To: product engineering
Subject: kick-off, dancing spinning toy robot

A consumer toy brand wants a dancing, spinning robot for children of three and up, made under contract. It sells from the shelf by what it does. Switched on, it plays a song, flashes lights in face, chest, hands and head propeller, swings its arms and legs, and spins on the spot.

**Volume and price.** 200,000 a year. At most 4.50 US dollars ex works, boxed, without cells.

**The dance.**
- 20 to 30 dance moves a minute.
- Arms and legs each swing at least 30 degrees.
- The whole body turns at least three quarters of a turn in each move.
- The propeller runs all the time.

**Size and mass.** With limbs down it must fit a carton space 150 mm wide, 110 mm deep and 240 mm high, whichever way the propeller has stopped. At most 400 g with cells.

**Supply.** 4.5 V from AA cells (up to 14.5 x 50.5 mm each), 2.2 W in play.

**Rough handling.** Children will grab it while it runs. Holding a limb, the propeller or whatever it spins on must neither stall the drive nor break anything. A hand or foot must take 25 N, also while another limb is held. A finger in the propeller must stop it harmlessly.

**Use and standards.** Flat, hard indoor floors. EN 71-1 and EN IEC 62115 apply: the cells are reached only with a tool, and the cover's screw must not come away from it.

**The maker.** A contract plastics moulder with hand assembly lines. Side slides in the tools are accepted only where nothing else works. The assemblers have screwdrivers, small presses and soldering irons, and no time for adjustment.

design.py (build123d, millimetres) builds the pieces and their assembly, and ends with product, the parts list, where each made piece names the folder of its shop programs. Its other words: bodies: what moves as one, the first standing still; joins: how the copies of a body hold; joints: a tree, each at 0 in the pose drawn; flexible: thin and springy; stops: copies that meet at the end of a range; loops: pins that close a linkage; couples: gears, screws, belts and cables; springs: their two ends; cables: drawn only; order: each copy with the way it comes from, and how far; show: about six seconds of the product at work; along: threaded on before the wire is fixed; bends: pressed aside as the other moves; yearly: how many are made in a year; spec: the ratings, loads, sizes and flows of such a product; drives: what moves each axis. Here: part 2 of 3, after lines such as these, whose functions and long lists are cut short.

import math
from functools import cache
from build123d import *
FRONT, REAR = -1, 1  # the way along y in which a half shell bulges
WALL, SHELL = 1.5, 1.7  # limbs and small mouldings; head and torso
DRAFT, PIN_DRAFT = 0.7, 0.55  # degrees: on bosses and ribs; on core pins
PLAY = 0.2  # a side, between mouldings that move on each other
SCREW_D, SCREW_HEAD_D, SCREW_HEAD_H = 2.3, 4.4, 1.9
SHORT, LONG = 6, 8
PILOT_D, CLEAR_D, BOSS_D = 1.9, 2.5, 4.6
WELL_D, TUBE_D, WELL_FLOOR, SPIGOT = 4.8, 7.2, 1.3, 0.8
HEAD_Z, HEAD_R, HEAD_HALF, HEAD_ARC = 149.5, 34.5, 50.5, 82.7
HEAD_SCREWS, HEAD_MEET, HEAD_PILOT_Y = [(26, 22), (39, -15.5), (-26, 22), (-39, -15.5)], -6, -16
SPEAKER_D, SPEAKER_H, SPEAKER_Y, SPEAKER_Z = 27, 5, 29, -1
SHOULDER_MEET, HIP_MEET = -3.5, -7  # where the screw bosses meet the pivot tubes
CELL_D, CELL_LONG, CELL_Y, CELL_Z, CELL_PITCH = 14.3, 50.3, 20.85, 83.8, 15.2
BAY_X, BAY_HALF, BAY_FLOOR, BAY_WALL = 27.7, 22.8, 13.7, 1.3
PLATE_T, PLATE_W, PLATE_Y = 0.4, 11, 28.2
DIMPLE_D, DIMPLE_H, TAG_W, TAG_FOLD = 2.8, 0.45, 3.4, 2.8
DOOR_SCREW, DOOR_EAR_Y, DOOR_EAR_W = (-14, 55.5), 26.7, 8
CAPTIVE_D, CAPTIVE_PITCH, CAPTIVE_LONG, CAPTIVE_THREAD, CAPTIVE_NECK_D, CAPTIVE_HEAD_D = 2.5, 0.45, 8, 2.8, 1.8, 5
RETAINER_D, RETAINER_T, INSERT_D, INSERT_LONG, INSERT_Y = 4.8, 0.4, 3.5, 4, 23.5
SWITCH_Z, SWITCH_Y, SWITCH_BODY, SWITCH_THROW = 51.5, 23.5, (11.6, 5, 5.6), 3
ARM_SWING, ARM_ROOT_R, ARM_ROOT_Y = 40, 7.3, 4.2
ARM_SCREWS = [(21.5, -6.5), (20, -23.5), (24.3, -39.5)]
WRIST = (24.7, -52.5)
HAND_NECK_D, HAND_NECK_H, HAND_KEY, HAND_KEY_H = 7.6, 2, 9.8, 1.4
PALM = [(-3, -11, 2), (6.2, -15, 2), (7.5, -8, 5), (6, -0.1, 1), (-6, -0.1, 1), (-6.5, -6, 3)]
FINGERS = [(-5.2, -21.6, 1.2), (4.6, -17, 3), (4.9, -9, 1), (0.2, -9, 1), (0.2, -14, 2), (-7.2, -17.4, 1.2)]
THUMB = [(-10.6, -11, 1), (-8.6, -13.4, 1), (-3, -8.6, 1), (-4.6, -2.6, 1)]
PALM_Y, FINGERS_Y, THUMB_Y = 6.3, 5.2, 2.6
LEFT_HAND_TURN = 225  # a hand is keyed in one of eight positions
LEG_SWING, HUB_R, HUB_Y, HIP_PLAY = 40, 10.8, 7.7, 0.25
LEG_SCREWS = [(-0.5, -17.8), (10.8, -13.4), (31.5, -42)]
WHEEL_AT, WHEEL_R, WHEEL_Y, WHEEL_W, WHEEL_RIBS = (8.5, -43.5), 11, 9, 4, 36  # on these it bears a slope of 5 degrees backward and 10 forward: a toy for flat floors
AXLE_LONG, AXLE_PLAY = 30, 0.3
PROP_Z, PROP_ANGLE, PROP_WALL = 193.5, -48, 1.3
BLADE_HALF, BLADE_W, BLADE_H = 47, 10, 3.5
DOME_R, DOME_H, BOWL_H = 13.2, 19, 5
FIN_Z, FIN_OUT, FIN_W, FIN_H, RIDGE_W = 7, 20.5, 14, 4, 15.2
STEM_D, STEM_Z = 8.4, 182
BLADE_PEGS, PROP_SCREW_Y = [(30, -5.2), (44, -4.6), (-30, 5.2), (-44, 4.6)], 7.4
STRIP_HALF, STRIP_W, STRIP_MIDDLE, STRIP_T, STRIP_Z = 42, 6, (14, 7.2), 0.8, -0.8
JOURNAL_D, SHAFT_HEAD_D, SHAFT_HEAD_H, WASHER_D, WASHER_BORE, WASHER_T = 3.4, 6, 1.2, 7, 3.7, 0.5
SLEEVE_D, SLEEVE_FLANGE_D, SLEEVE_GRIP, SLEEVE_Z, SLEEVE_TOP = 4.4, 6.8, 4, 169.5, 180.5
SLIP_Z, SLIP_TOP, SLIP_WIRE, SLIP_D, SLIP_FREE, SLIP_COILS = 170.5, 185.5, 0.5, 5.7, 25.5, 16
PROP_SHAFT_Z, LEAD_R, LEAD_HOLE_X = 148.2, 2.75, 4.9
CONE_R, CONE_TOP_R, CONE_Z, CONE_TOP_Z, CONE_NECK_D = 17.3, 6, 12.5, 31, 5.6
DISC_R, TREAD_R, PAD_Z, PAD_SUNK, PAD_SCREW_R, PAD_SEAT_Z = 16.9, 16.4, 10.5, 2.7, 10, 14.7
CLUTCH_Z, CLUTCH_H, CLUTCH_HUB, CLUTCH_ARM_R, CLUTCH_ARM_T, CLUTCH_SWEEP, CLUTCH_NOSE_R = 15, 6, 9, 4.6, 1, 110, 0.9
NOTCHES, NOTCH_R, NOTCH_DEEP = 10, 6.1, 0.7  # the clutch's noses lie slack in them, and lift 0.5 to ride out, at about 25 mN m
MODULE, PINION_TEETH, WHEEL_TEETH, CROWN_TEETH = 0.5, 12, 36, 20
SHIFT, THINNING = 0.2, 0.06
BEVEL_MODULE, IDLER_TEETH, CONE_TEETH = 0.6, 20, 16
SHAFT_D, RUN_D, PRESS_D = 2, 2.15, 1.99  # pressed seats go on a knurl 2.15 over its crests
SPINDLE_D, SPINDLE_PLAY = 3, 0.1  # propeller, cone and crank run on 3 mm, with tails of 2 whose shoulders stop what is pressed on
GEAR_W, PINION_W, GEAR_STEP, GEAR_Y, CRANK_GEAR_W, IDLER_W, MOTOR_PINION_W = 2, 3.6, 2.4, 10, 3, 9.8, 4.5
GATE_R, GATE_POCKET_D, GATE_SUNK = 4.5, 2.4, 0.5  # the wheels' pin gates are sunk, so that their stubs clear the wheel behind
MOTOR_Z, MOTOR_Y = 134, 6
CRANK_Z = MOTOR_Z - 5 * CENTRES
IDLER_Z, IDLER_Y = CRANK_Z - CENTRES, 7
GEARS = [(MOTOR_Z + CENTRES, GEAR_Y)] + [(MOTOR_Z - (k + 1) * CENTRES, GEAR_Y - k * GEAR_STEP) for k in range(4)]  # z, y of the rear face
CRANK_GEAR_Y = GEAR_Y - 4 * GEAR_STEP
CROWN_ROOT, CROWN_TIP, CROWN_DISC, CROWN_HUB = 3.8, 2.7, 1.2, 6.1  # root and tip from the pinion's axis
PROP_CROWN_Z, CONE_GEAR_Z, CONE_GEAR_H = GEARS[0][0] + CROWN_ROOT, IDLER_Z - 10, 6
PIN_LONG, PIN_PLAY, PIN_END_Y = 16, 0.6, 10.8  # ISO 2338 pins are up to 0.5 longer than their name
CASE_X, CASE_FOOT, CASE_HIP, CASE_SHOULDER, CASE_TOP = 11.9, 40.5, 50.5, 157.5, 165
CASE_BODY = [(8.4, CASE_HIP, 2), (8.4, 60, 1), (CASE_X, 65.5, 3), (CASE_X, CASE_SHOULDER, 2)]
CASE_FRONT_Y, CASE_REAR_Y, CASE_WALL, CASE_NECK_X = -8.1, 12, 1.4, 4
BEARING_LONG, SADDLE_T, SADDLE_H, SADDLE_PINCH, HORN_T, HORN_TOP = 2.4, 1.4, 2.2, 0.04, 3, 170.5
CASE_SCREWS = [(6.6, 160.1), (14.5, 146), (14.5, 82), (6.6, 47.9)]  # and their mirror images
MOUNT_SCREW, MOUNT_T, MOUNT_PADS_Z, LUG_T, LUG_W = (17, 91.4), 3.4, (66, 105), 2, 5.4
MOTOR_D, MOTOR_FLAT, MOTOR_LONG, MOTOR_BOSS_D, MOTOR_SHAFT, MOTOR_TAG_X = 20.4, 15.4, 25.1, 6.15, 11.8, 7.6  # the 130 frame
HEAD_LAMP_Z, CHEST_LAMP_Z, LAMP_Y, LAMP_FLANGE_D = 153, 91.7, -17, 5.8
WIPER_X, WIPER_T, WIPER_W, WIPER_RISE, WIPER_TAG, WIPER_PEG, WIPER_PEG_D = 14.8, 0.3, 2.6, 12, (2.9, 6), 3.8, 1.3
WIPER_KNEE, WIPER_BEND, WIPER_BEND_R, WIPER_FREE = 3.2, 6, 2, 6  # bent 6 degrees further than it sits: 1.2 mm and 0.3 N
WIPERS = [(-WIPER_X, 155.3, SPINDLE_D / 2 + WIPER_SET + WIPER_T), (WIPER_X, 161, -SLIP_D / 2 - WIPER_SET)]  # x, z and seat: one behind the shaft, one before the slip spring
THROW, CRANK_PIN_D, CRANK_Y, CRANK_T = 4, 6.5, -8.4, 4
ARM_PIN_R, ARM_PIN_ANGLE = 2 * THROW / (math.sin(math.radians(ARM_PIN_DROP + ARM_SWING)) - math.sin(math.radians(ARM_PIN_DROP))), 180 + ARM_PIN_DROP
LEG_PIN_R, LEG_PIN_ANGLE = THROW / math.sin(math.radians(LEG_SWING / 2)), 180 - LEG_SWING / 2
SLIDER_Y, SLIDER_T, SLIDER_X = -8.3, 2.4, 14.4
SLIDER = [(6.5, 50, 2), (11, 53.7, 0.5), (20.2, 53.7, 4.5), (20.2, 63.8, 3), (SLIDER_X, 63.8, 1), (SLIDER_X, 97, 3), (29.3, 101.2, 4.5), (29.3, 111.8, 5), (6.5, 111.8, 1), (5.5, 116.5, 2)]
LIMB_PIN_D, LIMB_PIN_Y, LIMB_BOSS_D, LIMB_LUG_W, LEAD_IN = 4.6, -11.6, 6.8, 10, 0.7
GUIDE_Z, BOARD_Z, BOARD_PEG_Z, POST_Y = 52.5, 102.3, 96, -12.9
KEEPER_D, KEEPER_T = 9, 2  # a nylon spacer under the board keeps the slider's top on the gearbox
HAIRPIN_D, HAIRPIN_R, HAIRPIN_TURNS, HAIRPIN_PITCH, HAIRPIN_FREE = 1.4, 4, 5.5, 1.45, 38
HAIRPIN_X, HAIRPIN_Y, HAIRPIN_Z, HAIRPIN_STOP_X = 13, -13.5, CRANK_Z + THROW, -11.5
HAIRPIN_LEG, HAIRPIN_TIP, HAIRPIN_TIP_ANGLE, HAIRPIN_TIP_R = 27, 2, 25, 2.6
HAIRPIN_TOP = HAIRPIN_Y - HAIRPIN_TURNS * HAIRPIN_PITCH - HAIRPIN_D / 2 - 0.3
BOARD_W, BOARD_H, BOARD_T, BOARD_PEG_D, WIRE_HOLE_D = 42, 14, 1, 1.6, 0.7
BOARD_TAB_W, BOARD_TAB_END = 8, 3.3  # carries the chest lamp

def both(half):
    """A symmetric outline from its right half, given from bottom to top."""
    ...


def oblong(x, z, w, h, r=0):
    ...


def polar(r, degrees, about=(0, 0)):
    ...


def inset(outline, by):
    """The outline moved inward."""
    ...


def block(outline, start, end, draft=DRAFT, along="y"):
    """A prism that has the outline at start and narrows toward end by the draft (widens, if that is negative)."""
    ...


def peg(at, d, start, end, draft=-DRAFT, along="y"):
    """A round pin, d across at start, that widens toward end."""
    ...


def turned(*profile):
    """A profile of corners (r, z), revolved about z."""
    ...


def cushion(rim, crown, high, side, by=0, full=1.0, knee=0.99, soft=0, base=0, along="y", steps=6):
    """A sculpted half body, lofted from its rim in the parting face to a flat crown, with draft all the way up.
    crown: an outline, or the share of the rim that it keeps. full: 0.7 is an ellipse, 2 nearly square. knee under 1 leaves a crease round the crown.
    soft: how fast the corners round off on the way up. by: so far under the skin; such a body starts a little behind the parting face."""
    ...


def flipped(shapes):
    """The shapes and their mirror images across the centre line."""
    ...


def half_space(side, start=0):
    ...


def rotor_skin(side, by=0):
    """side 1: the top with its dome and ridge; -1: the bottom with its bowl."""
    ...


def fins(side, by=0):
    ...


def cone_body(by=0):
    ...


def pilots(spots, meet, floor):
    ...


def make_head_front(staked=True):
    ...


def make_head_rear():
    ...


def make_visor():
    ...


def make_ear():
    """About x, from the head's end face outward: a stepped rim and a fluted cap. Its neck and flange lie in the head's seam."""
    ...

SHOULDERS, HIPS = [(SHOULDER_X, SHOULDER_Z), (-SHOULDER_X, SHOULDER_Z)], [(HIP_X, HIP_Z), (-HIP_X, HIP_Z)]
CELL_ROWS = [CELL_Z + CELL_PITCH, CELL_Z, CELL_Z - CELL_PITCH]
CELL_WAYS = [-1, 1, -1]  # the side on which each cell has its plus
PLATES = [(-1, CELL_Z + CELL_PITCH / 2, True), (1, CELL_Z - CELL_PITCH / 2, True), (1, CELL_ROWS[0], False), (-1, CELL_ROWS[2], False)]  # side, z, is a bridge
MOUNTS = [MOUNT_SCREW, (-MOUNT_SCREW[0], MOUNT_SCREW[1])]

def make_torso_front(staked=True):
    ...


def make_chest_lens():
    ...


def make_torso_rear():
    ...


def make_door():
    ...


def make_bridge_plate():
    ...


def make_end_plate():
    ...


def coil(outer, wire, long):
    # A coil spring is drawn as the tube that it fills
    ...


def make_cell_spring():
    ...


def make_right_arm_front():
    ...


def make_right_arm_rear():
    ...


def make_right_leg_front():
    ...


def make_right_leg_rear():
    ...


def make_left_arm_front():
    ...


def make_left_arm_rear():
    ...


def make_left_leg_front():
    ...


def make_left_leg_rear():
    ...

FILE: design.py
def hand_hollow():
    return peg((0, 0), 5.8, 25, -9.5, PIN_DRAFT, "z")


def make_hand():
    """A claw with its fingers in one stepped hook, and a thumb. The lamp stands in its wrist, and an eight-sided flange keys it in the arm."""
    with BuildPart() as hand:
        add(cushion(PALM, 0.6, PALM_Y, FRONT, full=1.1))
        add(cushion(inset(FINGERS, 0.3), inset(FINGERS, 1.3), FINGERS_Y, FRONT, full=1.2))
        add(block(inset(FINGERS, -0.2), 0, -1.8, 2))
        add(cushion(THUMB, 0.5, THUMB_Y, FRONT))
        add(peg((0, 0), HAND_NECK_D, -1, HAND_NECK_H + 0.5, 0, "z"))
        with BuildSketch(Plane.XY.offset(HAND_NECK_H)):
            RegularPolygon(HAND_KEY / 2, 8, major_radius=False, rotation=22.5)
        key = extrude(amount=HAND_KEY_H, mode=Mode.PRIVATE)
        add(key & turned((0, HAND_NECK_H - 0.2), (6, HAND_NECK_H + 0.15), (6, HAND_NECK_H + HAND_KEY_H - 0.15), (0, HAND_NECK_H + HAND_KEY_H + 0.2)))
        add([hand_hollow(), half_space(REAR)], mode=Mode.SUBTRACT)
        mirror(about=Plane.XZ)
    return hand.part


def make_wheel():
    pitch = 360 / WHEEL_RIBS
    tread = [(*polar(r, pitch * (k + share)), 0) for k in range(WHEEL_RIBS) for r, share in ((WHEEL_R, -0.3), (WHEEL_R, 0.3), (WHEEL_R - 0.3, 0.5))]
    with BuildPart() as wheel:
        add(block(tread, 0, WHEEL_W, along="z"))
        with BuildSketch(Plane.XY.offset(WHEEL_W)):
            Circle(WHEEL_R - 1.8)
            Circle(2.4, mode=Mode.SUBTRACT)
        extrude(amount=WALL - WHEEL_W, mode=Mode.SUBTRACT)
        Hole(RUN_D / 2)
    return wheel.part


# Propeller: two clear halves round a strip of lamps. The seam steps up through the fins.

PROP_SCREWS = [(0, PROP_SCREW_Y), (0, -PROP_SCREW_Y)]


def ridge_notch(by=0):
    """Where the bottom half's cheeks stand in the dome."""
    half = RIDGE_W / 2 - by
    return block([(-half - 0.3, -1, 0), (half + 0.3, -1, 0), (half, FIN_Z, 0), (-half, FIN_Z, 0)], -30, 30, 0)


def propeller_wells():
    return [peg(at, WELL_D, -WELL_FLOOR, -10, along="z") for at in PROP_SCREWS] + [peg((0, 0), SLIP_D + 0.2, SLIP_TOP - PROP_Z, STEM_Z - PROP_Z - 1, along="z")]


def lead_hole():
    """The lead's way up from the slip spring: a hole through the stem, and a slot in the hub."""
    slot = block(oblong(LEAD_R + 1.5, 0, 4, 1.2, 0.55), PROP_WALL + 0.2 - BOWL_H, 1, -DRAFT, "z")
    return slot + peg((LEAD_R, 0), 1, 0, SLIP_TOP - PROP_Z - 1.5, 0, "z")


def make_propeller_top():
    with BuildPart() as top:
        add(rotor_skin(1))
        add([peg(at, 3.4, 0, 1.6, DRAFT, "z") for at in BLADE_PEGS])
        add([rotor_skin(1, PROP_WALL), ridge_notch()], mode=Mode.SUBTRACT)
        add([peg(at, BOSS_D, 0, 20, along="z") & rotor_skin(1, PROP_WALL / 2) for at in PROP_SCREWS])
        add([peg(at, 1.4, 0.5, -2, 0, "z") for at in BLADE_PEGS])
        add([peg(at, PILOT_D, -1, 13.5, PIN_DRAFT, "z") for at in PROP_SCREWS], mode=Mode.SUBTRACT)
    return top.part


def make_propeller_bottom():
    wall_y = DOME_R - PROP_WALL / 2
    with BuildPart() as cheeks:
        with BuildSketch(Plane.YZ):
            for s in (1, -1):
                Polygon(*((s * y, z) for y, z in ((DOME_R - 1.4, -0.5), (DOME_R + 0.05, -0.5), (DOME_R + 0.4, FIN_Z), (DOME_R - 1.0, FIN_Z))[::s]), align=None)
        extrude(amount=RIDGE_W, both=True)
        add(fins(-1) - block(oblong(0, 0, 20, 2 * wall_y), 0, 10, 0, "z"))
        add([fins(-1, PROP_WALL)], mode=Mode.SUBTRACT)
        add(ridge_notch(0.1), mode=Mode.INTERSECT)
    seats = [peg((0, 0), STEM_D - 0.6, STRIP_Z, -10, along="z"), *(peg(at, TUBE_D, 0, -10, along="z") for at in PROP_SCREWS),
             *(block(oblong(x, 0, 1.2, 12), STRIP_Z, -6, -DRAFT, "z") for x in (-36, -18, 18, 36))]
    with BuildPart() as bottom:
        add(rotor_skin(-1))
        add([peg(at, 3.4, 0, -BLADE_H - 1, DRAFT, "z") for at in BLADE_PEGS] + [peg((0, 0), STEM_D, -BOWL_H + 1, STEM_Z - PROP_Z, DRAFT, "z")])
        add(rotor_skin(-1, PROP_WALL).cut(*seats), mode=Mode.SUBTRACT)
        add(cheeks.part)
        add(propeller_wells() + [peg(at, 1.5, 1, -3, 0, "z") for at in BLADE_PEGS], mode=Mode.SUBTRACT)
        add([peg(at, d, 1, -10, 0, "z") for at, d in (((0, 0), JOURNAL_D + SPINDLE_PLAY), *((at, CLEAR_D) for at in PROP_SCREWS))] + [lead_hole()], mode=Mode.SUBTRACT)
    return bottom.part


def make_lamp_strip():
    with BuildPart() as strip:
        with BuildSketch() as outline:
            Rectangle(2 * STRIP_HALF, STRIP_W)
            long, wide = STRIP_MIDDLE
            Polygon(*((x, y) for x, y, _ in both([(long / 2, -wide / 2, 0), (long / 2 + 3, -STRIP_W / 2, 0), (long / 2 + 3, STRIP_W / 2, 0), (long / 2, wide / 2, 0)])), align=None)
            fillet(outline.vertices(), 1)
            Circle(WASHER_BORE / 2, mode=Mode.SUBTRACT)
        extrude(amount=STRIP_T)
    return strip.part


def sleeve_bore():
    """It grips at the top, against the journal's shoulder, and opens downward."""
    seat, d = SLEEVE_TOP - SLEEVE_Z - SLEEVE_GRIP, SPINDLE_D - SHAFT_D + PRESS_D
    return [peg((0, 0), d, seat, seat + SLEEVE_GRIP, 0, "z"), peg((0, 0), d, seat, -1, -PIN_DRAFT, "z")]


def make_sleeve():
    """Seats the slip spring, and keeps it off the shaft."""
    with BuildPart() as sleeve:
        Cylinder(SLEEVE_FLANGE_D / 2, SLIP_Z - SLEEVE_Z, align=(Align.CENTER, Align.CENTER, Align.MIN))
        add(peg((0, 0), SLEEVE_D, SLEEVE_TOP - SLEEVE_Z, 0.5, -PIN_DRAFT, "z"))
        add(sleeve_bore(), mode=Mode.SUBTRACT)
    return sleeve.part


def make_slip_spring():
    return coil(SLIP_D, SLIP_WIRE, SLIP_TOP - SLIP_Z)


def wiper_blank():
    """An L about its screw, with a hole for the peg that keeps it upright and a tag for the wire."""
    w, (tag_x, tag_y) = WIPER_W / 2, WIPER_TAG
    with BuildSketch() as flat:
        Polygon((w, 0), (w, tag_y - 1.6), (tag_x + 1.6, tag_y - 1.6), (tag_x + 1.6, tag_y + 1.6), (w, tag_y + 1.6), (w, WIPER_RISE + w),
                (-WIPER_X - 2.5, WIPER_RISE + w), (-WIPER_X - 2.5, WIPER_RISE - w), (-w, WIPER_RISE - w), (-w, 0), align=None)
        fillet(flat.vertices().filter_by(lambda v: v.Y > 1), 0.6)
        SlotCenterPoint((0, -WIPER_PEG / 2), (0, 0), 5)
        for at, d in (((0, 0), CLEAR_D), ((0, -WIPER_PEG), WIPER_PEG_D + 0.2), (WIPER_TAG, 0.8)):
            with Locations(at):
                Circle(d / 2, mode=Mode.SUBTRACT)
    return flat.sketch


def make_wiper():
    """Its finger is bent toward -z."""
    knee = Axis((-WIPER_KNEE, 0, -WIPER_BEND_R), (0, -1, 0))
    with BuildPart() as wiper:
        extrude(wiper_blank(), WIPER_T)
        finger = split(bisect_by=Plane.YZ.offset(-WIPER_KNEE), keep=Keep.BOTTOM, mode=Mode.PRIVATE)
        split(bisect_by=Plane.YZ.offset(-WIPER_KNEE), keep=Keep.TOP)
        revolve(wiper.faces().sort_by(Axis.X)[0], knee, WIPER_BEND)
        add(finger.rotate(knee, WIPER_BEND))
    return wiper.part


# Cone foot, at its height above the floor. It turns on its shaft, which drives it through the clutch.

PAD_SCREWS = [(PAD_SCREW_R, 0), (-PAD_SCREW_R, 0)]
CONE_SHAFT_Z = PAD_Z + PAD_SUNK


def cone_bore():
    """It runs on the shaft at the top, and opens downward; the disc guides the shaft's tail."""
    land, d = CASE_FOOT - 7, SPINDLE_D + SPINDLE_PLAY
    return [peg((0, 0), d, CASE_FOOT, land, 0, "z"), peg((0, 0), d - 0.2, CASE_FOOT - 0.5, CASE_FOOT, -35, "z"), peg((0, 0), d, land, CLUTCH_Z, -PIN_DRAFT, "z")]


def make_cone():
    with BuildPart() as cone:
        add(cone_body())
        add([peg((0, 0), 2 * CONE_R, CONE_Z, CONE_Z + 1.8, 3, "z"), peg((0, 0), CONE_NECK_D - 0.3, CASE_FOOT - 0.1, CONE_TOP_Z - 1, along="z")])
        posts = [peg(at, BOSS_D, PAD_SEAT_Z, CONE_TOP_Z, along="z") for at in PAD_SCREWS]
        add(cone_body(WALL).cut(peg((0, 0), CONE_NECK_D, CLUTCH_Z + CLUTCH_HUB + PLAY, CONE_TOP_Z, along="z"), *posts), mode=Mode.SUBTRACT)
        add(cone_bore() + [peg(at, PILOT_D, CONE_Z, 23.5, PIN_DRAFT, "z") for at in PAD_SCREWS], mode=Mode.SUBTRACT)
    return cone.part


def disc_wells():
    return [peg(at, WELL_D, PAD_SEAT_Z - WELL_FLOOR, PAD_Z - 1, along="z") for at in PAD_SCREWS]


def make_cone_disc():
    """The ring on which the robot spins, hollow toward its sunk centre. Inside stands the clutch's notched cup."""
    # Nothing steers it: the toy wanders only as its ring skids on the floor
    spigot, sunk, top = CONE_R - WALL - 1.5, PAD_Z + PAD_SUNK, CLUTCH_Z + CLUTCH_H
    notches = [(*polar(NOTCH_R - NOTCH_DEEP * (k % 2), 180 * k / NOTCHES), 0) for k in range(2 * NOTCHES)]
    with BuildPart() as disc:
        add(turned((0, sunk), (5.6, sunk), (6.2, PAD_Z + 0.4), (TREAD_R - 1, PAD_Z), (TREAD_R, PAD_Z), (DISC_R, CONE_Z - 1.2), (DISC_R, CONE_Z), (spigot + 0.3, CONE_Z), (spigot, CONE_Z + 1.2),
                   (spigot - 1.1, CONE_Z + 1.2), (spigot - 1.2, PAD_Z + WALL + 0.1), (7.6, PAD_Z + WALL + 0.4), (7.3, top), (0, top)))
        add([peg(at, TUBE_D, PAD_SEAT_Z, PAD_Z + 1, along="z") for at in PAD_SCREWS])
        add([block(notches, sunk + 1.3, top + 1, -PIN_DRAFT, "z"), peg((0, 0), 2 * (NOTCH_R - NOTCH_DEEP), top - 0.6, top + 0.1, -40, "z"), *disc_wells()], mode=Mode.SUBTRACT)
        add([peg(at, CLEAR_D, PAD_Z, PAD_SEAT_Z + 1, 0, "z") for at in PAD_SCREWS], mode=Mode.SUBTRACT)
        add([peg((0, 0), SHAFT_D + SPINDLE_PLAY, PAD_Z, top, 0, "z"), peg((0, 0), SHAFT_D, sunk + 1, sunk + 1.4, -45, "z")], mode=Mode.SUBTRACT)
    return disc.part


def make_clutch():
    """Two curved spring arms, each with a nose in a notch. The shaft turns anticlockwise from above, so the noses trail, and give way if the cone is held."""
    nose = turned((0, 0), (CLUTCH_NOSE_R - 0.6, 0), (CLUTCH_NOSE_R, LEAD_IN), (CLUTCH_NOSE_R, CLUTCH_H), (0, CLUTCH_H))
    with BuildPart() as clutch:
        with BuildSketch():
            for start in (0, 180):
                SlotArc(Edge.make_circle(CLUTCH_ARM_R, start_angle=start, end_angle=start + CLUTCH_SWEEP), CLUTCH_ARM_T)
            SlotOverall(2 * CLUTCH_ARM_R + CLUTCH_ARM_T + 0.1, 1.8, rotation=CLUTCH_SWEEP)
        extrude(amount=CLUTCH_H)
        with PolarLocations(NOTCH_R - CLUTCH_NOSE_R - PLAY, 2):  # pointed below, to find the notches
            add(nose)
        add(peg((0, 0), 4.8, 0, CLUTCH_HUB, DRAFT, "z"))
        add(bore(PRESS_D, CLUTCH_HUB), mode=Mode.SUBTRACT)
    return clutch.part


# Gears, each about z with its rear face at 0

def flank(teeth, module, shift, thinning, dedendum=1.25):
    """Root, middle and tip of an involute flank of 20 degrees: radius, and degrees from the tooth's middle."""
    pressure, pitch = math.radians(20), module * teeth / 2
    base, tip, root = pitch * math.cos(pressure), pitch + module * (1 + shift), pitch - module * (dedendum - shift)
    thick = module * (math.pi / 2 + 2 * shift * math.tan(pressure)) - thinning
    for r in (root, (pitch + tip) / 2 - 0.4 * module, tip):
        angle = math.acos(min(base / r, 1))
        yield r, math.degrees(thick / 2 / pitch + math.tan(pressure) - pressure - math.tan(angle) + angle)


def spur(teeth):
    """Pinions are shifted out and have a tooth on y, wheels are shifted in and have a gap there."""
    shift, first = (SHIFT, 0) if teeth == PINION_TEETH else (-SHIFT, 180 / teeth)
    points, edges = list(flank(teeth, MODULE, shift, THINNING)), []
    for k in range(teeth):
        at = first + 360 * k / teeth
        up, down, after = ([polar(r, middle + s * half) for r, half in points] for middle, s in ((at, -1), (at, 1), (at + 360 / teeth, -1)))
        edges += [Edge.make_three_point_arc(*up), Edge.make_line(up[2], down[2]), Edge.make_three_point_arc(*down[::-1]), Edge.make_line(down[0], after[0])]
    return Face(Wire(edges))


def bevel(teeth, mate, apex, toe, first=0):
    """Straight bevel teeth on a web. They run toward the apex, on z, and end at the height of the toe."""
    cone, pitch = math.atan(teeth / mate), BEVEL_MODULE * teeth / 2
    reach, outer, back_r = pitch / math.sin(cone), pitch + BEVEL_MODULE * math.cos(cone), pitch / math.cos(cone)
    heel = Plane((pitch, 0, apex - reach * math.cos(cone)), x_dir=(math.cos(cone), 0, math.sin(cone)), z_dir=(-math.sin(cone), 0, math.cos(cone)))
    points, top, sections = list(flank(2 * back_r / BEVEL_MODULE, BEVEL_MODULE, 0, 2 * THINNING, 1.5)), Vector(0, 0, apex), []
    for share in (0.4, 1.5):
        up, down = ([top + (heel.from_local_coords(polar(r, s * half, (-back_r, 0))) - top) * share for r, half in points] for s in (-1, 1))
        sections.append(Wire([Edge.make_three_point_arc(*up), Edge.make_line(up[2], down[2]), Edge.make_three_point_arc(*down[::-1]), Edge.make_line(down[0], up[0])]))
    tooth = Solid.make_loft(sections, ruled=True)
    slope = math.tan(cone - math.atan(1.45 * BEVEL_MODULE / reach))
    with BuildPart() as gear:
        add(turned((0, 0), (outer + 0.5, 0), (outer + 0.5, apex - (outer + 0.5) / slope), ((apex - toe) * slope, toe), (0, toe)))
        with PolarLocations(0, teeth, first):
            add(tooth)
        add(peg((0, 0), 2 * outer, 0, toe, DRAFT, "z"), mode=Mode.INTERSECT)
    return gear.part


def bore(d, long):
    """Through, with a lead-in at the far end."""
    return [peg((0, 0), d, -1, long + 1, 0, "z"), peg((0, 0), d - 0.2, long - 0.4, long + 0.1, -45, "z")]


def gate_pocket():
    return peg((GATE_R, 0), GATE_POCKET_D, GATE_SUNK, -0.1, -15, "z")


def make_step_gear():
    with BuildPart() as gear:
        extrude(spur(WHEEL_TEETH), GEAR_W)
        extrude(spur(PINION_TEETH), GEAR_W + PINION_W)
        add([*bore(RUN_D, GEAR_W + PINION_W), gate_pocket()], mode=Mode.SUBTRACT)
    return gear.part


CRANK_GEAR_LONG = CRANK_GEAR_Y - CASE_FRONT_Y - CASE_WALL - 1.2


def make_crank_gear():
    with BuildPart() as gear:
        extrude(spur(WHEEL_TEETH), CRANK_GEAR_W)
        add(peg((0, 0), 5, 1, CRANK_GEAR_LONG, DRAFT, "z"))
        add([*bore(PRESS_D, CRANK_GEAR_LONG), gate_pocket()], mode=Mode.SUBTRACT)
    return gear.part


def idler_recess():
    return peg((0, 0), 2.8, 2, -0.1, -2, "z")


def make_idler():
    """A pinion under the crank gear, with the bevel wheel that drives the cone's shaft."""
    with BuildPart() as gear:
        add(bevel(IDLER_TEETH, CONE_TEETH, IDLER_Y, IDLER_Y - 3.7))
        extrude(spur(PINION_TEETH), IDLER_W)
        add([*bore(RUN_D, IDLER_W), idler_recess()], mode=Mode.SUBTRACT)
    return gear.part


def make_cone_gear():
    with BuildPart() as gear:
        add(bevel(CONE_TEETH, IDLER_TEETH, IDLER_Z - CONE_GEAR_Z, CONE_GEAR_H, 180 / CONE_TEETH))
        add([turned((2.3, 0), (4, 0), (3.6, 2.3), (2.5, 2.3)), *bore(PRESS_D, CONE_GEAR_H)], mode=Mode.SUBTRACT)
    return gear.part


def make_motor_pinion():
    """It goes on with its lead-in first, and its gate away from the motor."""
    with BuildPart() as gear:
        extrude(spur(PINION_TEETH), MOTOR_PINION_W)
        add(bore(PRESS_D, MOTOR_PINION_W), mode=Mode.SUBTRACT)
    return gear.part


def make_crown_gear():
    """Its teeth hang from z = 0, and grow thinner at the tip and thicker at the root toward the rim."""
    high = CROWN_ROOT - CROWN_TIP
    sections = [Wire.make_polygon([(r, -root / 2, 0.05), (r, root / 2, 0.05), (r, tip / 2, -high), (r, -tip / 2, -high)]) for r, root, tip in ((4.9, 1, 0.46), (5.9, 1.45, 0.26))]
    tooth = Solid.make_loft(sections, ruled=True)
    with BuildPart() as gear:
        Cylinder(6.1, CROWN_DISC, align=(Align.CENTER, Align.CENTER, Align.MIN))
        add(peg((0, 0), 4.8, CROWN_HUB, 0.5, along="z"))
        with PolarLocations(0, CROWN_TEETH, 180 / CROWN_TEETH):
            add(tooth)
        add(bore(PRESS_D, CROWN_HUB), mode=Mode.SUBTRACT)
    return gear.part


def crank_bore():
    return [peg((0, 0), PRESS_D, -1, CRANK_T, 0, "z"), peg((0, 0), PRESS_D - 0.2, 0.4, -0.1, -45, "z")]


def make_crank():
    with BuildPart() as crank:
        with BuildSketch():
            SlotCenterPoint((0, THROW / 2), (0, THROW), CRANK_PIN_D + 0.4)
        extrude(amount=1.8)
        add([peg((0, 0), 5.2, 1, CRANK_T, DRAFT, "z"), peg((0, THROW), CRANK_PIN_D - 0.12, CRANK_Y - HAIRPIN_TOP + 0.6, 1, -PIN_DRAFT, "z")])
        add([*crank_bore(), peg((0, THROW + 0.2), 2.8, 2.5, CRANK_Y - HAIRPIN_TOP + 1, -DRAFT, "z")], mode=Mode.SUBTRACT)
    return crank.part


# Shafts, as steps (diameter, length) from z = 0. The crank's is drawn from its rear end, which stands on the floor of its seat while the crank is pressed on.
CRANK_SHAFT_END, SHAFT_POINT = PIN_END_Y - 0.1, 0.2
CRANK_TAIL = CRANK_SHAFT_END - CRANK_GEAR_Y + CRANK_GEAR_LONG
CRANK_STEPS = [(SHAFT_D, CRANK_TAIL), (SPINDLE_D, CRANK_SHAFT_END - CRANK_TAIL - CRANK_Y), (SHAFT_D, CRANK_T)]
CONE_STEPS = [(SHAFT_D, CLUTCH_Z + CLUTCH_HUB - CONE_SHAFT_Z), (SPINDLE_D, CONE_GEAR_Z - CLUTCH_Z - CLUTCH_HUB), (SHAFT_D, CONE_GEAR_H)]
PROP_STEPS = [(SHAFT_D, PROP_CROWN_Z + CROWN_HUB - PROP_SHAFT_Z), (SPINDLE_D, SLEEVE_TOP - PROP_CROWN_Z - CROWN_HUB), (JOURNAL_D, PROP_Z + WASHER_T - SLEEVE_TOP), (SHAFT_HEAD_D, SHAFT_HEAD_H)]


def shaft_profile(steps):
    """Corners (r, z), with both ends pointed."""
    corners, z = [], 0
    for d, long in steps:
        corners += [(d / 2, z), (d / 2, z + long)]
        z += long
    first, last = corners[0][0], corners[-1][0]
    return [(0, 0), (first - SHAFT_POINT, 0), (first, SHAFT_POINT), *corners[1:-1], (last, z - SHAFT_POINT), (last - SHAFT_POINT, z), (0, z)]


def shaft(*steps):
    """Headed from wire. The knurls on which plastic is pressed are rolled, and not drawn."""
    return turned(*shaft_profile(steps))


def make_propeller_shaft():
    return shaft(*PROP_STEPS)


def make_cone_shaft():
    return shaft(*CONE_STEPS)


def make_crank_shaft():
    return shaft(*CRANK_STEPS)


def make_axle():
    return shaft((SHAFT_D, AXLE_LONG))


# Gearbox, split through both upright shafts

CASE_LUGS = [(s * x, z) for x, z in CASE_SCREWS for s in (1, -1)]
# z of each shaft, y of its gear's rear and front faces, y of its pin's rear end
SPINDLES = [*((z, y, y - GEAR_W - PINION_W, max(PIN_END_Y, y + 2.8)) for z, y in GEARS), (IDLER_Z, IDLER_Y, IDLER_Y - IDLER_W, PIN_END_Y)]
MOTOR_END = MOTOR_Y - MOTOR_LONG - PLAY
NECK_ROOMS = [(CASE_FOOT + BEARING_LONG, CASE_HIP + CASE_WALL - BEARING_LONG), (CASE_SHOULDER - CASE_WALL + BEARING_LONG, CASE_TOP - BEARING_LONG)]  # between each upright shaft's two bearings


def case_body(side, by=0):
    deep, behind = (CASE_REAR_Y if side == REAR else CASE_FRONT_Y) - side * by, -side * by
    body = block(inset(both(CASE_BODY), by), behind, deep)
    if not by:
        body = body.fillet(1.6, body.edges().group_by(Axis.Y)[-1]) if side == REAR else body
        return body.fuse(block(oblong(0, (CASE_FOOT + CASE_TOP) / 2, 2 * CASE_NECK_X, CASE_TOP - CASE_FOOT, 1), 0, deep))
    return body.fuse(*(block(oblong(0, (a + b) / 2, 2 * (CASE_NECK_X - by), b - a, 0.3), behind, deep) for a, b in NECK_ROOMS))


def lug(at, start, end, wide=LUG_W):
    """An ear for a screw, reaching to the case's wall."""
    x, z = at
    wall = (CASE_X if abs(x) > CASE_X else CASE_NECK_X) - 0.7
    outer, r = abs(x) + wide / 2, wide / 2 - 0.1
    ear = block([(wall, z - wide / 2, 0), (outer, z - wide / 2, r), (outer, z + wide / 2, r), (wall, z + wide / 2, 0)], start, end)
    return ear if x > 0 else ear.mirror(Plane.YZ)


def shaft_bearings():
    return [peg((0, 0), SPINDLE_D + SPINDLE_PLAY, a, b, 0, "z") for a, b in ((CASE_FOOT - 1, CASE_HIP + 2), (CASE_SHOULDER - 2, CASE_TOP + 1))]


def saddles():
    """Beside each inner bearing, two cheeks pinch the shaft in until the front half is on; they also centre that half."""
    mouth, parts = SPINDLE_D / 2 - SADDLE_PINCH, []
    for z, way in ((NECK_ROOMS[0][1], -1), (NECK_ROOMS[1][0], 1)):
        cheeks = block(oblong(0, z + way * (SADDLE_T + 0.1) / 2, 2 * (CASE_NECK_X - CASE_WALL - 0.1), SADDLE_T - 0.2), 0.2, -SADDLE_H)
        gap = block(both([(mouth + 0.5, -SADDLE_H - 0.1, 0), (mouth, -0.9, 0), (mouth, 0.3, 0)]), z - 3, z + 3, 0, "z")
        parts += [block(oblong(0, z + way * (SADDLE_T / 2 - 0.2), 2 * CASE_NECK_X - 2, SADDLE_T + 0.4), 0, CASE_REAR_Y - 1, -DRAFT), cheeks - gap]
    return parts


def horn(side):
    """The head's ribs bear on it."""
    face = CASE_FRONT_Y if side == FRONT else CASE_REAR_Y
    foot = block(oblong(0, CASE_TOP - 0.5, 2 * CASE_NECK_X - 0.8, 1.8), face - side * (HORN_T - 0.5), 0, 1.5)
    return [block(oblong(0, (CASE_TOP + HORN_TOP - 2) / 2, 2 * CASE_NECK_X, HORN_TOP - CASE_TOP + 2, 1), face - side * HORN_T, face), foot]


def motor_shape(by, start, end, draft):
    return peg((0, MOTOR_Z), MOTOR_D + 2 * by, start, end, draft) & block(oblong(0, MOTOR_Z, 30, MOTOR_FLAT + 2 * by), start, end, draft)


def lamp_holder(z, start):
    """A tube that takes a lamp's flange, slit for its wires."""
    tube = peg((0, z), LAMP_FLANGE_D + 2.1, LAMP_Y - 1.2, start)
    return tube.cut(peg((0, z), LAMP_FLANGE_D + 0.1, LAMP_Y, LAMP_Y - 2), peg((0, z), 4.4, start - 0.5, LAMP_Y - 1), block(oblong(0, z, 12, 1.8), start - 1.2, LAMP_Y - 2, -DRAFT))


def case_pilots():
    return pilots(CASE_LUGS, 0, 8) + [hole for x, z, seat in WIPERS for hole in pilots([(x, z)], seat, seat + 8)]


def mount_mouths():
    """They centre the gearbox on the torso's posts, and carry the robot's weight into them."""
    return [peg(at, BOSS_D + 0.1, MOUNT_T, MOUNT_T + 2, -15) for at in MOUNTS]


def make_gearbox_rear():
    inner = CASE_REAR_Y - CASE_WALL
    with BuildPart() as case:
        add(case_body(REAR))
        add([lug(at, 0, 7) for at in CASE_LUGS] + [lug(at, 0, MOUNT_T + SPIGOT, TUBE_D) for at in MOUNTS] + horn(REAR))
        for x, z, seat in WIPERS:
            strut = [(x, z - 1.6, 0), (x, z + 1.6, 0), (x * 0.75, CASE_SHOULDER - 1, 0), (x * 0.75, CASE_SHOULDER - 4.5, 0)][::int(math.copysign(1, x))]
            add([peg((x, z), BOSS_D + 0.2, seat + 7, seat, -0.6), peg((x, z - WIPER_PEG), 3, seat + 5, seat, -0.6), block(strut, max(seat + 0.4, 0), seat + 6.6)])
            add(peg((x, z - WIPER_PEG), WIPER_PEG_D, seat + 0.5, seat - 1, 0))
        add(case_body(REAR, CASE_WALL), mode=Mode.SUBTRACT)
        add(saddles())
        add([peg((0, z), 4.2, rear + 0.15, inner + 0.5) for z, rear, _, _ in SPINDLES] + [peg((0, CRANK_Z), 4.2, CRANK_GEAR_Y + 0.15, inner + 0.5)])
        add([peg((0, z), 4.4, end + 1.3, inner + 0.5) for z, _, _, end in SPINDLES if end > PIN_END_Y])
        ribs = flipped([block(oblong(9.3, MOTOR_Z + s * 5.2, 3.4, 1.3), 2, inner + 0.5, -DRAFT) for s in (1, -1)])
        add([rib - motor_shape(0.05, MOTOR_Y + 0.05, 0, -2) for rib in ribs])  # they cradle the motor at its pinion's end
        add(flipped([peg((4.9, SWITCH_Z + 0.6), 2, SWITCH_Y - SWITCH_BODY[1] - 0.15, inner + 0.5)]))  # they back the switch
        add([peg((0, z), SHAFT_D, end, rear - 1) for z, rear, _, end in SPINDLES] + [peg((0, CRANK_Z), RUN_D - 0.05, PIN_END_Y, 0), peg((0, MOTOR_Z), 8, inner - 1, CASE_REAR_Y + 1, 0)], mode=Mode.SUBTRACT)
        add(case_pilots() + mount_mouths(), mode=Mode.SUBTRACT)
        add(shaft_bearings() + [peg(at, CLEAR_D, -1, MOUNT_T + 1, 0) for at in MOUNTS], mode=Mode.SUBTRACT)
    return case.part


def motor_pocket():
    inner = CASE_FRONT_Y + CASE_WALL
    lead_in = block(oblong(0, MOTOR_Z, 12, MOTOR_FLAT + 0.2), inner - 0.8, inner + 0.1, -35)
    return motor_shape(0.1, MOTOR_END, CASE_FRONT_Y + 2, -PIN_DRAFT) + lead_in

def make_gearbox_front():
    inner, end = CASE_FRONT_Y + CASE_WALL, MOTOR_END
    posts = [(GUIDE_Z, POST_Y), (BOARD_Z, POST_Y + KEEPER_T)]
    with BuildPart() as case:
        add(case_body(FRONT))
        add([lug(at, 0, -LUG_T) for at in CASE_LUGS] + [motor_shape(1.3, end - 1.3, inner - 0.5, -PIN_DRAFT), lamp_holder(HEAD_LAMP_Z, inner - 0.9), *horn(FRONT)])
        add([peg((0, z), BOSS_D, top, inner - 0.5) for z, top in posts])
        add([peg((0, BOARD_PEG_Z), 3, POST_Y, inner - 0.5), peg((0, BOARD_PEG_Z), BOARD_PEG_D, POST_Y + 0.5, POST_Y - 1.5, 0)])
        add([case_body(FRONT, CASE_WALL), motor_pocket()], mode=Mode.SUBTRACT)
        add([peg((0, z), 4.1, front - 0.15, inner - 0.5, -1.2) for z, _, front, _ in SPINDLES] + [peg((0, CRANK_Z), 5.6, inner + 1.05, inner - 0.5)])
        add(block(oblong(0, PROP_SHAFT_Z - 0.5, 3.4, 1), 2, inner - 0.5, -PIN_DRAFT))  # a flat seat under the propeller's shaft
        add([peg((0, z), SHAFT_D + 0.05, end - PIN_LONG - PIN_PLAY, front + 1) for z, _, front, end in SPINDLES], mode=Mode.SUBTRACT)
        add([peg((0, CRANK_Z), SPINDLE_D + SPINDLE_PLAY, 0, CASE_FRONT_Y - 1, 0), peg((0, CRANK_Z), SPINDLE_D + 0.7, inner + 1.1, inner + 0.7, 45)], mode=Mode.SUBTRACT)
        add([peg((0, z), SHAFT_D + 0.7, front + 0.05, front - 0.45, 40) for z, _, front, _ in SPINDLES], mode=Mode.SUBTRACT)  # lead-ins for the pins
        add([peg((0, z), 1.8, CASE_FRONT_Y - 1, end - PIN_LONG - PIN_PLAY - 1.2, DRAFT) for z, _, _, end in SPINDLES if end > PIN_END_Y], mode=Mode.SUBTRACT)  # the tallest bosses are cored out
        add([peg((0, MOTOR_Z), 10.4, end + 1, end - 2, 0), block(oblong(0, MOTOR_Z, 2 * MOTOR_TAG_X + 1.6, 3, 0.5), end + 1, end - 2, 0)], mode=Mode.SUBTRACT)
        add(shaft_bearings() + [peg(at, CLEAR_D, 1, -LUG_T - 1, 0) for at in CASE_LUGS] + [hole for z, top in posts for hole in pilots([(0, z)], top, inner + 0.5)], mode=Mode.SUBTRACT)
    return case.part


def pin_windows():
    """Middle and length of the way that each limb's pin goes across the slider."""
    for pivot, r, angle, swing in ((SHOULDERS[0], ARM_PIN_R, ARM_PIN_ANGLE, ARM_SWING), (HIPS[0], LEG_PIN_R, LEG_PIN_ANGLE, LEG_SWING)):
        xs = [polar(r, a, pivot)[0] for a in (angle, max(angle, 180), angle + swing)]
        yield from ((s * (min(xs) + max(xs)) / 2, polar(r, angle, pivot)[1], max(xs) - min(xs) + 0.8) for s in (1, -1))


def window_mouths():
    """Lead-ins for the limbs' pins."""
    wide = LIMB_PIN_D + PLAY + 2 * 0.5
    return [block(oblong(x, z, way + wide, wide, wide / 2 - 0.1), SLIDER_Y, SLIDER_Y - 0.6, 45) for x, z, way in pin_windows()]


def eye_hollow():
    return peg((HAIRPIN_X, HAIRPIN_Z), 5.6, SLIDER_Y - 2.9, SLIDER_Y + 0.5, -2)


def make_slider():
    """A T on the front of the gearbox, drawn at the top of its stroke. A flange screw keeps its foot on, and the keeper its top."""
    face, stroke, rail = SLIDER_Y - SLIDER_T, 2 * THROW, POST_Y + PLAY
    seat, eye, gap = HAIRPIN_Y + HAIRPIN_D / 2, (HAIRPIN_X, HAIRPIN_Z), 2 * HAIRPIN_R - HAIRPIN_D
    with BuildPart() as slider:
        add(block(both(SLIDER), SLIDER_Y, face, 0))
        add(flipped([block(oblong(CASE_X + 0.85, z, 1.3, long), SLIDER_Y - 0.5, SLIDER_Y + 2.8) for z, long in ((70, 8), (98, 24))]))  # guides
        add(flipped([block(oblong(3.2, 56.5, 1.3, 12), face + 0.5, rail)]))  # rails under the guide screw
        add([peg(eye, gap + 2 * HAIRPIN_D, SLIDER_Y, seat, DRAFT), peg(eye, gap - 0.3, seat + 0.5, HAIRPIN_TOP, PIN_DRAFT)])
        add(block(oblong(HAIRPIN_STOP_X, HAIRPIN_Z, 2.4, gap + 0.1, 0.5), face + 0.5, HAIRPIN_TOP - 0.6, PIN_DRAFT))  # the hairpin's legs press on this
        with BuildSketch(Plane.XZ):
            with Locations((0, CRANK_Z + THROW)):
                SlotCenterToCenter(stroke + 0.2, 2 * THROW + CRANK_PIN_D + 1.2, rotation=90)
            for low, high in ((GUIDE_Z - 10, GUIDE_Z + stroke + 0.5), (BOARD_PEG_Z + 0.3, BOARD_Z + stroke + 0.5)):
                with Locations((0, (low + high) / 2)):
                    SlotCenterToCenter(high - low, BOSS_D + 2 * PLAY, rotation=90)
            for x, z, way in pin_windows():
                with Locations((x, z)):
                    SlotCenterToCenter(way, LIMB_PIN_D + PLAY)
        extrude(amount=-face + 0.01, mode=Mode.SUBTRACT)
        add([*pilots([eye], HAIRPIN_TOP, SLIDER_Y + 1), eye_hollow(), *window_mouths()], mode=Mode.SUBTRACT)
    return slider.part


def make_hairpin():
    """A torsion spring about its post, legs toward -x, the upper one at z = 0. They spread if a limb is held."""
    rise = HAIRPIN_TURNS * HAIRPIN_PITCH
    with BuildPart() as hairpin:
        for s, z in ((1, 0), (-1, rise)):
            with BuildLine(Plane.XY.offset(z)) as path:
                leg = Line((0, s * HAIRPIN_R), (-HAIRPIN_LEG, s * HAIRPIN_R))
                knee = JernArc(leg @ 1, leg % 1, HAIRPIN_TIP_R, s * HAIRPIN_TIP_ANGLE)
                Line(knee @ 1, knee @ 1 + (knee % 1) * HAIRPIN_TIP)
            with BuildSketch(Plane((0, s * HAIRPIN_R, z), z_dir=(-1, 0, 0))):
                Circle(HAIRPIN_D / 2)
            sweep(path=path.wire())
        add(Pos(0, 0, -HAIRPIN_D / 2 - 0.01) * coil(2 * HAIRPIN_R + HAIRPIN_D + 0.02, HAIRPIN_D + 0.02, rise + HAIRPIN_D + 0.02))
    return hairpin.part


def make_main_board():
    with BuildPart() as board:
        with BuildSketch() as outline:
            Rectangle(BOARD_W, BOARD_H)
            Rectangle(BOARD_TAB_W, BOARD_Z - CHEST_LAMP_Z + BOARD_TAB_END, align=(Align.CENTER, Align.MAX))
            fillet(outline.vertices(), 1)
            Circle(CLEAR_D / 2, mode=Mode.SUBTRACT)
            with Locations((0, BOARD_PEG_Z - BOARD_Z)):
                Circle(BOARD_PEG_D / 2 + 0.1, mode=Mode.SUBTRACT)
        extrude(amount=BOARD_T)
    return board.part


# Bought parts

def make_screw(long, washer=0):
    """Pan head, cross recess; washer: across its flange, if it has one."""
    r, head = SCREW_D / 2, SCREW_HEAD_D / 2
    under = [(washer / 2, 0), (washer / 2, 0.5), (head, 0.5)] if washer else [(head, 0)]
    with BuildPart() as screw:
        add(turned((0, -long), (0.25, -long), (r, 1.84 - long), (r, 0), *under, (head, 1.1), (1.45, SCREW_HEAD_H), (0, SCREW_HEAD_H)))
        with BuildSketch(Plane.XY.offset(SCREW_HEAD_H)):
            Rectangle(2.3, 0.5)
            Rectangle(0.5, 2.3)
        extrude(amount=-0.9, mode=Mode.SUBTRACT)
    return screw.part


def make_captive_screw():
    """Pan head, cross recess; only its tip is threaded."""
    r, neck, head, tip = CAPTIVE_D / 2, CAPTIVE_NECK_D / 2, CAPTIVE_HEAD_D / 2, -CAPTIVE_LONG
    with BuildPart() as screw:
        add(turned((0, tip), (neck, tip), (r, tip + 0.35), (r, tip + CAPTIVE_THREAD), (neck, tip + CAPTIVE_THREAD), (neck, 0), (head, 0), (head, 1.1), (1.6, SCREW_HEAD_H), (0, SCREW_HEAD_H)))
        with BuildSketch(Plane.XY.offset(SCREW_HEAD_H)):
            Rectangle(2.6, 0.5)
            Rectangle(0.5, 2.6)
        extrude(amount=-1, mode=Mode.SUBTRACT)
    return screw.part


def ring(outer, inner, long):
    """A washer or spacer."""
    return turned((inner / 2, 0), (outer / 2, 0), (outer / 2, long), (inner / 2, long))


def make_insert():
    return turned((CAPTIVE_D / 2, -INSERT_LONG), (INSERT_D / 2, -INSERT_LONG), (INSERT_D / 2, 0), (CAPTIVE_D / 2, 0))


def make_cell():
    r = CELL_D / 2
    return turned((0, 0), (r - 0.4, 0), (r, 0.5), (r, 48.6), (r - 0.4, 49.1), (2.55, 49.1), (2.55, CELL_LONG), (0, CELL_LONG))


def make_lamp():
    with BuildPart() as lamp:
        add(turned((0, 0), (LAMP_FLANGE_D / 2, 0), (LAMP_FLANGE_D / 2, 1), (2.5, 1), (2.5, 8.6), (0, 8.6)))
        fillet(lamp.edges().sort_by(Axis.Z)[-1], 2.45)
        with Locations((1.25, 0, -2), (-1.25, 0, -2)):
            Box(0.5, 0.5, 4)
    return lamp.part


def make_motor():
    """Shaft along +z from the front face."""
    boss = MOTOR_BOSS_D / 2
    with BuildPart() as motor:
        add(turned((0, -MOTOR_LONG - 2.1), (boss, -MOTOR_LONG - 2.1), (boss, -MOTOR_LONG), (MOTOR_D / 2, -MOTOR_LONG), (MOTOR_D / 2, 0), (boss, 0), (boss, 1.6), (0, 1.6)))
        Box(30, MOTOR_FLAT, 80, mode=Mode.INTERSECT)
        Hole(SHAFT_D / 2 + 0.03)
        with Locations((MOTOR_TAG_X, 0, -MOTOR_LONG - 1.75), (-MOTOR_TAG_X, 0, -MOTOR_LONG - 1.75)):
            Box(0.4, 1.8, 3.5)
    return motor.part


def make_motor_rotor():
    return turned((0, -MOTOR_LONG - 2.3), (1, -MOTOR_LONG - 2.3), (1, MOTOR_SHAFT - 0.2), (0.8, MOTOR_SHAFT), (0, MOTOR_SHAFT))


def make_speaker():
    r = SPEAKER_D / 2
    with BuildPart() as speaker:
        add(turned((0, -0.8), (r - 1.5, -0.8), (r - 1.5, 0), (r, 0), (r, -2.2), (r - 4, -3), (6.5, -3), (6.5, -SPEAKER_H), (0, -SPEAKER_H)))
        with Locations((-9, 2, -3), (-9, -2, -3)):
            Box(2, 2, 1.2)
    return speaker.part


def make_switch():
    """About the middle of its face, knob toward +y."""
    long, deep, high = SWITCH_BODY
    with BuildPart() as switch:
        with Locations((0, -deep / 2, 0)):
            Box(long, deep, high)
        with Locations((0, -1.5, 0)):
            Box(6 + SWITCH_THROW, 2.1, 3.7, mode=Mode.SUBTRACT)
        Box(4 + SWITCH_THROW, 2, 3.5, mode=Mode.SUBTRACT)
        with Locations([(x, -deep - 1.5, 0) for x in (-2.8, 0, 2.8)]):
            Box(0.4, 3, 1.4)
    return switch.part


def make_switch_knob():
    with BuildPart() as knob:
        with Locations((0, -1.5, 0)):
            Box(6, 2, 3.6)
        with Locations((0, 2, 0)):
            Box(4, 6, 3.4)
    return knob.part


# Places. FORWARD turns a piece's +z toward the viewer, BACKWARD away.

FORWARD, BACKWARD, UPSIDE_DOWN = Rot(90, 0, 0), Rot(-90, 0, 0), Rot(180, 0, 0)
HEAD = Pos(0, 0, HEAD_Z)
ROTOR = Pos(0, 0, PROP_Z) * Rot(0, 0, PROP_ANGLE)
MOTOR = Pos(0, MOTOR_Y, MOTOR_Z) * BACKWARD
SIDES = {"right": 1, "left": -1}


def at(xz, y=0):
    return Pos(xz[0], y, xz[1])


def on_limb(pivots, s, xz):
    x, z = pivots[s < 0]
    return x + s * xz[0], z + xz[1]


def plate_place(side, z):
    return Location(Plane((side * BAY_X, BAY_FLOOR, z), x_dir=(0, 0, side), z_dir=(-side, 0, 0)))


def along_x(x, z, way):
    return Pos(x, CELL_Y, z) * Rot(0, 90 * way, 0)


def wiper_place(x, z, seat):
    return Pos(x, seat, z) * FORWARD if x > 0 else Pos(x, seat - WIPER_T, z) * Rot(0, 0, 180) * FORWARD


if __name__ == "__main__":
    short_screw, long_screw, flange_screw = make_screw(SHORT), make_screw(LONG), make_screw(SHORT, washer=8)
    ear, hand, wheel, step_gear, wiper, lamp, cell = make_ear(), make_hand(), make_wheel(), make_step_gear(), make_wiper(), make_lamp(), make_cell()
    bridge_plate, end_plate, cell_spring, gear_pin, axle = make_bridge_plate(), make_end_plate(), make_cell_spring(), shaft((SHAFT_D, PIN_LONG)), make_axle()
    wrists = [at(on_limb(SHOULDERS, s, WRIST)) for s in (1, -1)]
    heels = [on_limb(HIPS, s, WHEEL_AT) for s in (1, -1)]
    assembly = Compound(children=[
        Pos() * make_torso_rear(),  # Torso rear-1
        Pos() * make_torso_front(),  # Torso front-1
        Pos() * make_chest_lens(),  # Chest lens-1
        *[at(p, meet + WELL_FLOOR) * BACKWARD * short_screw for p in SHOULDERS for meet in [SHOULDER_MEET]],  # Shoulder screw
        *[at(p, meet + WELL_FLOOR) * BACKWARD * long_screw for p in HIPS for meet in [HIP_MEET]],  # Hip screw
        Pos() * make_door(),  # Battery door-1
        at(DOOR_SCREW, DOOR_EAR_Y + WELL_FLOOR) * BACKWARD * make_captive_screw(),  # Door screw-1
        at(DOOR_SCREW, INSERT_Y) * BACKWARD * ring(RETAINER_D, CAPTIVE_NECK_D + 0.1, RETAINER_T),  # Retaining washer-1
        at(DOOR_SCREW, INSERT_Y) * BACKWARD * make_insert(),  # Door insert-1
        *[plate_place(side, z) * bridge_plate for side, z, bridge in PLATES if bridge],  # Bridge plate
        *[plate_place(side, z) * end_plate for side, z, bridge in PLATES if not bridge],  # End plate
        *[along_x(-way * (BAY_X - PLATE_T), z, way) * cell_spring for z, way in zip(CELL_ROWS, CELL_WAYS)],  # Cell spring
        *[along_x(way * (BAY_X - PLATE_T - DIMPLE_H - CELL_LONG), z, way) * cell for z, way in zip(CELL_ROWS, CELL_WAYS)],  # Cell
        Pos(0, SWITCH_Y, SWITCH_Z) * make_switch(),  # Switch-1
        Pos(SWITCH_THROW / 2, SWITCH_Y, SWITCH_Z) * make_switch_knob(),  # Switch knob-1
        HEAD * make_head_rear(),  # Head rear-1
        HEAD * make_head_front(),  # Head front-1
        HEAD * make_visor(),  # Visor-1
        *[HEAD * Rot(0, 0, turn) * Pos(HEAD_HALF, 0, 0) * ear for turn in (0, 180)],  # Ear cap
        *[HEAD * at(p, HEAD_MEET + WELL_FLOOR) * BACKWARD * long_screw for p in HEAD_SCREWS],  # Head screw
        HEAD * Pos(0, SPEAKER_Y, SPEAKER_Z) * BACKWARD * make_speaker(),  # Speaker-1
        Pos() * make_gearbox_rear(),  # Gearbox rear-1
        Pos() * make_gearbox_front(),  # Gearbox front-1
        *[at(p, -LUG_T) * FORWARD * long_screw for p in CASE_LUGS],  # Gearbox screw
        *[at(p) * FORWARD * long_screw for p in MOUNTS],  # Mount screw
        MOTOR * make_motor(),  # Motor-1
        MOTOR * make_motor_rotor(),  # Motor rotor-1
        MOTOR * Pos(0, 0, 1.8 + MOTOR_PINION_W) * UPSIDE_DOWN * make_motor_pinion(),  # Motor pinion-1
        *[Pos(0, end, z) * FORWARD * gear_pin for z, _, _, end in SPINDLES],  # Gear pin
        *[Pos(0, y, z) * FORWARD * step_gear for z, y in GEARS],  # Step gear
        Pos(0, IDLER_Y, IDLER_Z) * FORWARD * make_idler(),  # Idler-1
        Pos(0, CRANK_GEAR_Y, CRANK_Z) * FORWARD * make_crank_gear(),  # Crank gear-1
        Pos(0, CRANK_SHAFT_END, CRANK_Z) * FORWARD * make_crank_shaft(),  # Crank shaft-1
        Pos(0, CRANK_Y, CRANK_Z) * FORWARD * make_crank(),  # Crank-1
        Pos() * make_slider(),  # Slider-1
        Pos(HAIRPIN_X, HAIRPIN_Y, HAIRPIN_Z) * FORWARD * make_hairpin(),  # Hairpin spring-1
        Pos(HAIRPIN_X, HAIRPIN_TOP, HAIRPIN_Z) * FORWARD * flange_screw,  # Flange screw-1
        Pos(0, POST_Y, GUIDE_Z) * FORWARD * flange_screw,  # Flange screw-2
        Pos(0, POST_Y + KEEPER_T, BOARD_Z) * FORWARD * ring(KEEPER_D, CLEAR_D, KEEPER_T),  # Keeper-1
        Pos(0, POST_Y, BOARD_Z) * FORWARD * make_main_board(),  # Main board-1
        Pos(0, POST_Y - BOARD_T, BOARD_Z) * FORWARD * long_screw,  # Board screw-1
        Pos(0, LAMP_Y, HEAD_LAMP_Z) * FORWARD * lamp,  # Head lamp-1
        *[wiper_place(*seat) * wiper for seat in WIPERS],  # Wiper
        *[Pos(x, seat - WIPER_T, z) * FORWARD * short_screw for x, z, seat in WIPERS],  # Wiper screw
        Pos(0, 0, PROP_CROWN_Z) * make_crown_gear(),  # Crown gear-1
        Pos(0, 0, PROP_SHAFT_Z) * make_propeller_shaft(),  # Propeller shaft-1
        Pos(0, 0, SLEEVE_Z) * make_sleeve(),  # Sleeve-1
        Pos(0, 0, SLIP_Z) * make_slip_spring(),  # Slip spring-1
        ROTOR * make_propeller_bottom(),  # Propeller bottom-1
        ROTOR * make_propeller_top(),  # Propeller top-1
        ROTOR * Pos(0, 0, STRIP_Z) * make_lamp_strip(),  # Lamp strip-1
        ROTOR * ring(WASHER_D, WASHER_BORE, WASHER_T),  # Contact washer-1
        *[ROTOR * Pos(*p, -WELL_FLOOR) * UPSIDE_DOWN * long_screw for p in PROP_SCREWS],  # Propeller screw
        Pos(0, 0, CONE_GEAR_Z) * make_cone_gear(),  # Cone gear-1
        Pos(0, 0, CONE_SHAFT_Z) * make_cone_shaft(),  # Cone shaft-1
        Pos(0, 0, CLUTCH_Z) * make_clutch(),  # Clutch-1
        Pos() * make_cone(),  # Cone-1
        Pos() * make_cone_disc(),  # Cone disc-1
        *[Pos(*p, PAD_SEAT_Z - WELL_FLOOR) * UPSIDE_DOWN * long_screw for p in PAD_SCREWS],  # Cone screw
        at(SHOULDERS[0]) * make_right_arm_front(),  # Right arm front-1
        at(SHOULDERS[0]) * make_right_arm_rear(),  # Right arm rear-1
        at(SHOULDERS[1]) * make_left_arm_front(),  # Left arm front-1
        at(SHOULDERS[1]) * make_left_arm_rear(),  # Left arm rear-1
        *[at(on_limb(SHOULDERS, s, p), SPIGOT + WELL_FLOOR) * BACKWARD * short_screw for s in (1, -1) for p in ARM_SCREWS],  # Arm screw
        *[wrist * Rot(0, 0, turn) * hand for wrist, turn in zip(wrists, (0, LEFT_HAND_TURN))],  # Hand
        *[wrist * Pos(0, 0, HAND_NECK_H + HAND_KEY_H + 1) * UPSIDE_DOWN * lamp for wrist in wrists],  # Hand lamp
        at(HIPS[0]) * make_right_leg_front(),  # Right leg front-1
        at(HIPS[0]) * make_right_leg_rear(),  # Right leg rear-1
        at(HIPS[1]) * make_left_leg_front(),  # Left leg front-1
        at(HIPS[1]) * make_left_leg_rear(),  # Left leg rear-1
        *[at(on_limb(HIPS, s, p), SPIGOT + WELL_FLOOR) * BACKWARD * long_screw for s in (1, -1) for p in LEG_SCREWS],  # Leg screw
        *[at(heel, AXLE_LONG / 2) * FORWARD * axle for heel in heels],  # Axle
        *[at(heel, side * (WHEEL_Y + WHEEL_W)) * turn * wheel for heel in heels for side, turn in ((FRONT, BACKWARD), (REAR, FORWARD))],  # Wheel
    ])


def copies(name, *numbers):
    return [f"{name}-{n}" for n in numbers]


def made(names, material, finish, **words):
    return {name: {"folder": name.lower().replace(" ", "_"), "material": material, "finish": finish, **words} for name in names}


def put(names, way=None, travel=30, **words):
    step = {"put": [names] if isinstance(names, str) else names, **words}
    return {**step, "from": way, "travel": travel} if way else step


def hinge(name, point, axis, on="frame", **words):
    return {"name": name, "type": "hinge", "on": on, "moves": name, "at": point, "axis": axis, **words}


X, Y, Z, TO_FRONT, DOWN = [1, 0, 0], [0, 1, 0], [0, 0, 1], [0, -1, 0], [0, 0, -1]
WHITE, BLUE, BLACK, GEAR_WHITE = "#f2f2f4 plastic", "#0d1cc4 plastic", "#161618 plastic", "#ecebe2 plastic"
STAGE = WHEEL_TEETH / PINION_TEETH
CROWN_STAGE, CONE_STAGE = PINION_TEETH / CROWN_TEETH, IDLER_TEETH / CONE_TEETH
CRANK_SPEED = 148  # degrees a second
LANDING = 124  # degrees of the crank, at which the cone takes the weight; it gives it back as far before the turn's end
MOTOR_NAME = "130 DC motor 4.5 V 1.3 W, 6000 rpm at 1 mN m, knurled shaft"
FRAME = {  # what head, torso and gearbox hold fast, by count
    1: ["Torso rear", "Torso front", "Chest lens", "Battery door", "Door screw", "Switch", "Head rear", "Head front", "Visor", "Speaker", "Gearbox rear", "Gearbox front", "Motor", "Main board", "Board screw", "Head lamp",
        "Keeper", "Door insert", "Retaining washer"],
    2: ["Shoulder screw", "Hip screw", "Bridge plate", "End plate", "Ear cap", "Mount screw", "Wiper", "Wiper screw"],
    3: ["Cell", "Cell spring"], 4: ["Head screw"], 6: ["Gear pin"], 8: ["Gearbox screw"]}
GEAR_NAMES = ["propeller gear", "gear 1", "gear 2", "gear 3", "gear 4"]
WHEELS = [(f"{name} {place} wheel", name, s, side) for name, s in SIDES.items() for place, side in (("front", FRONT), ("rear", REAR))]
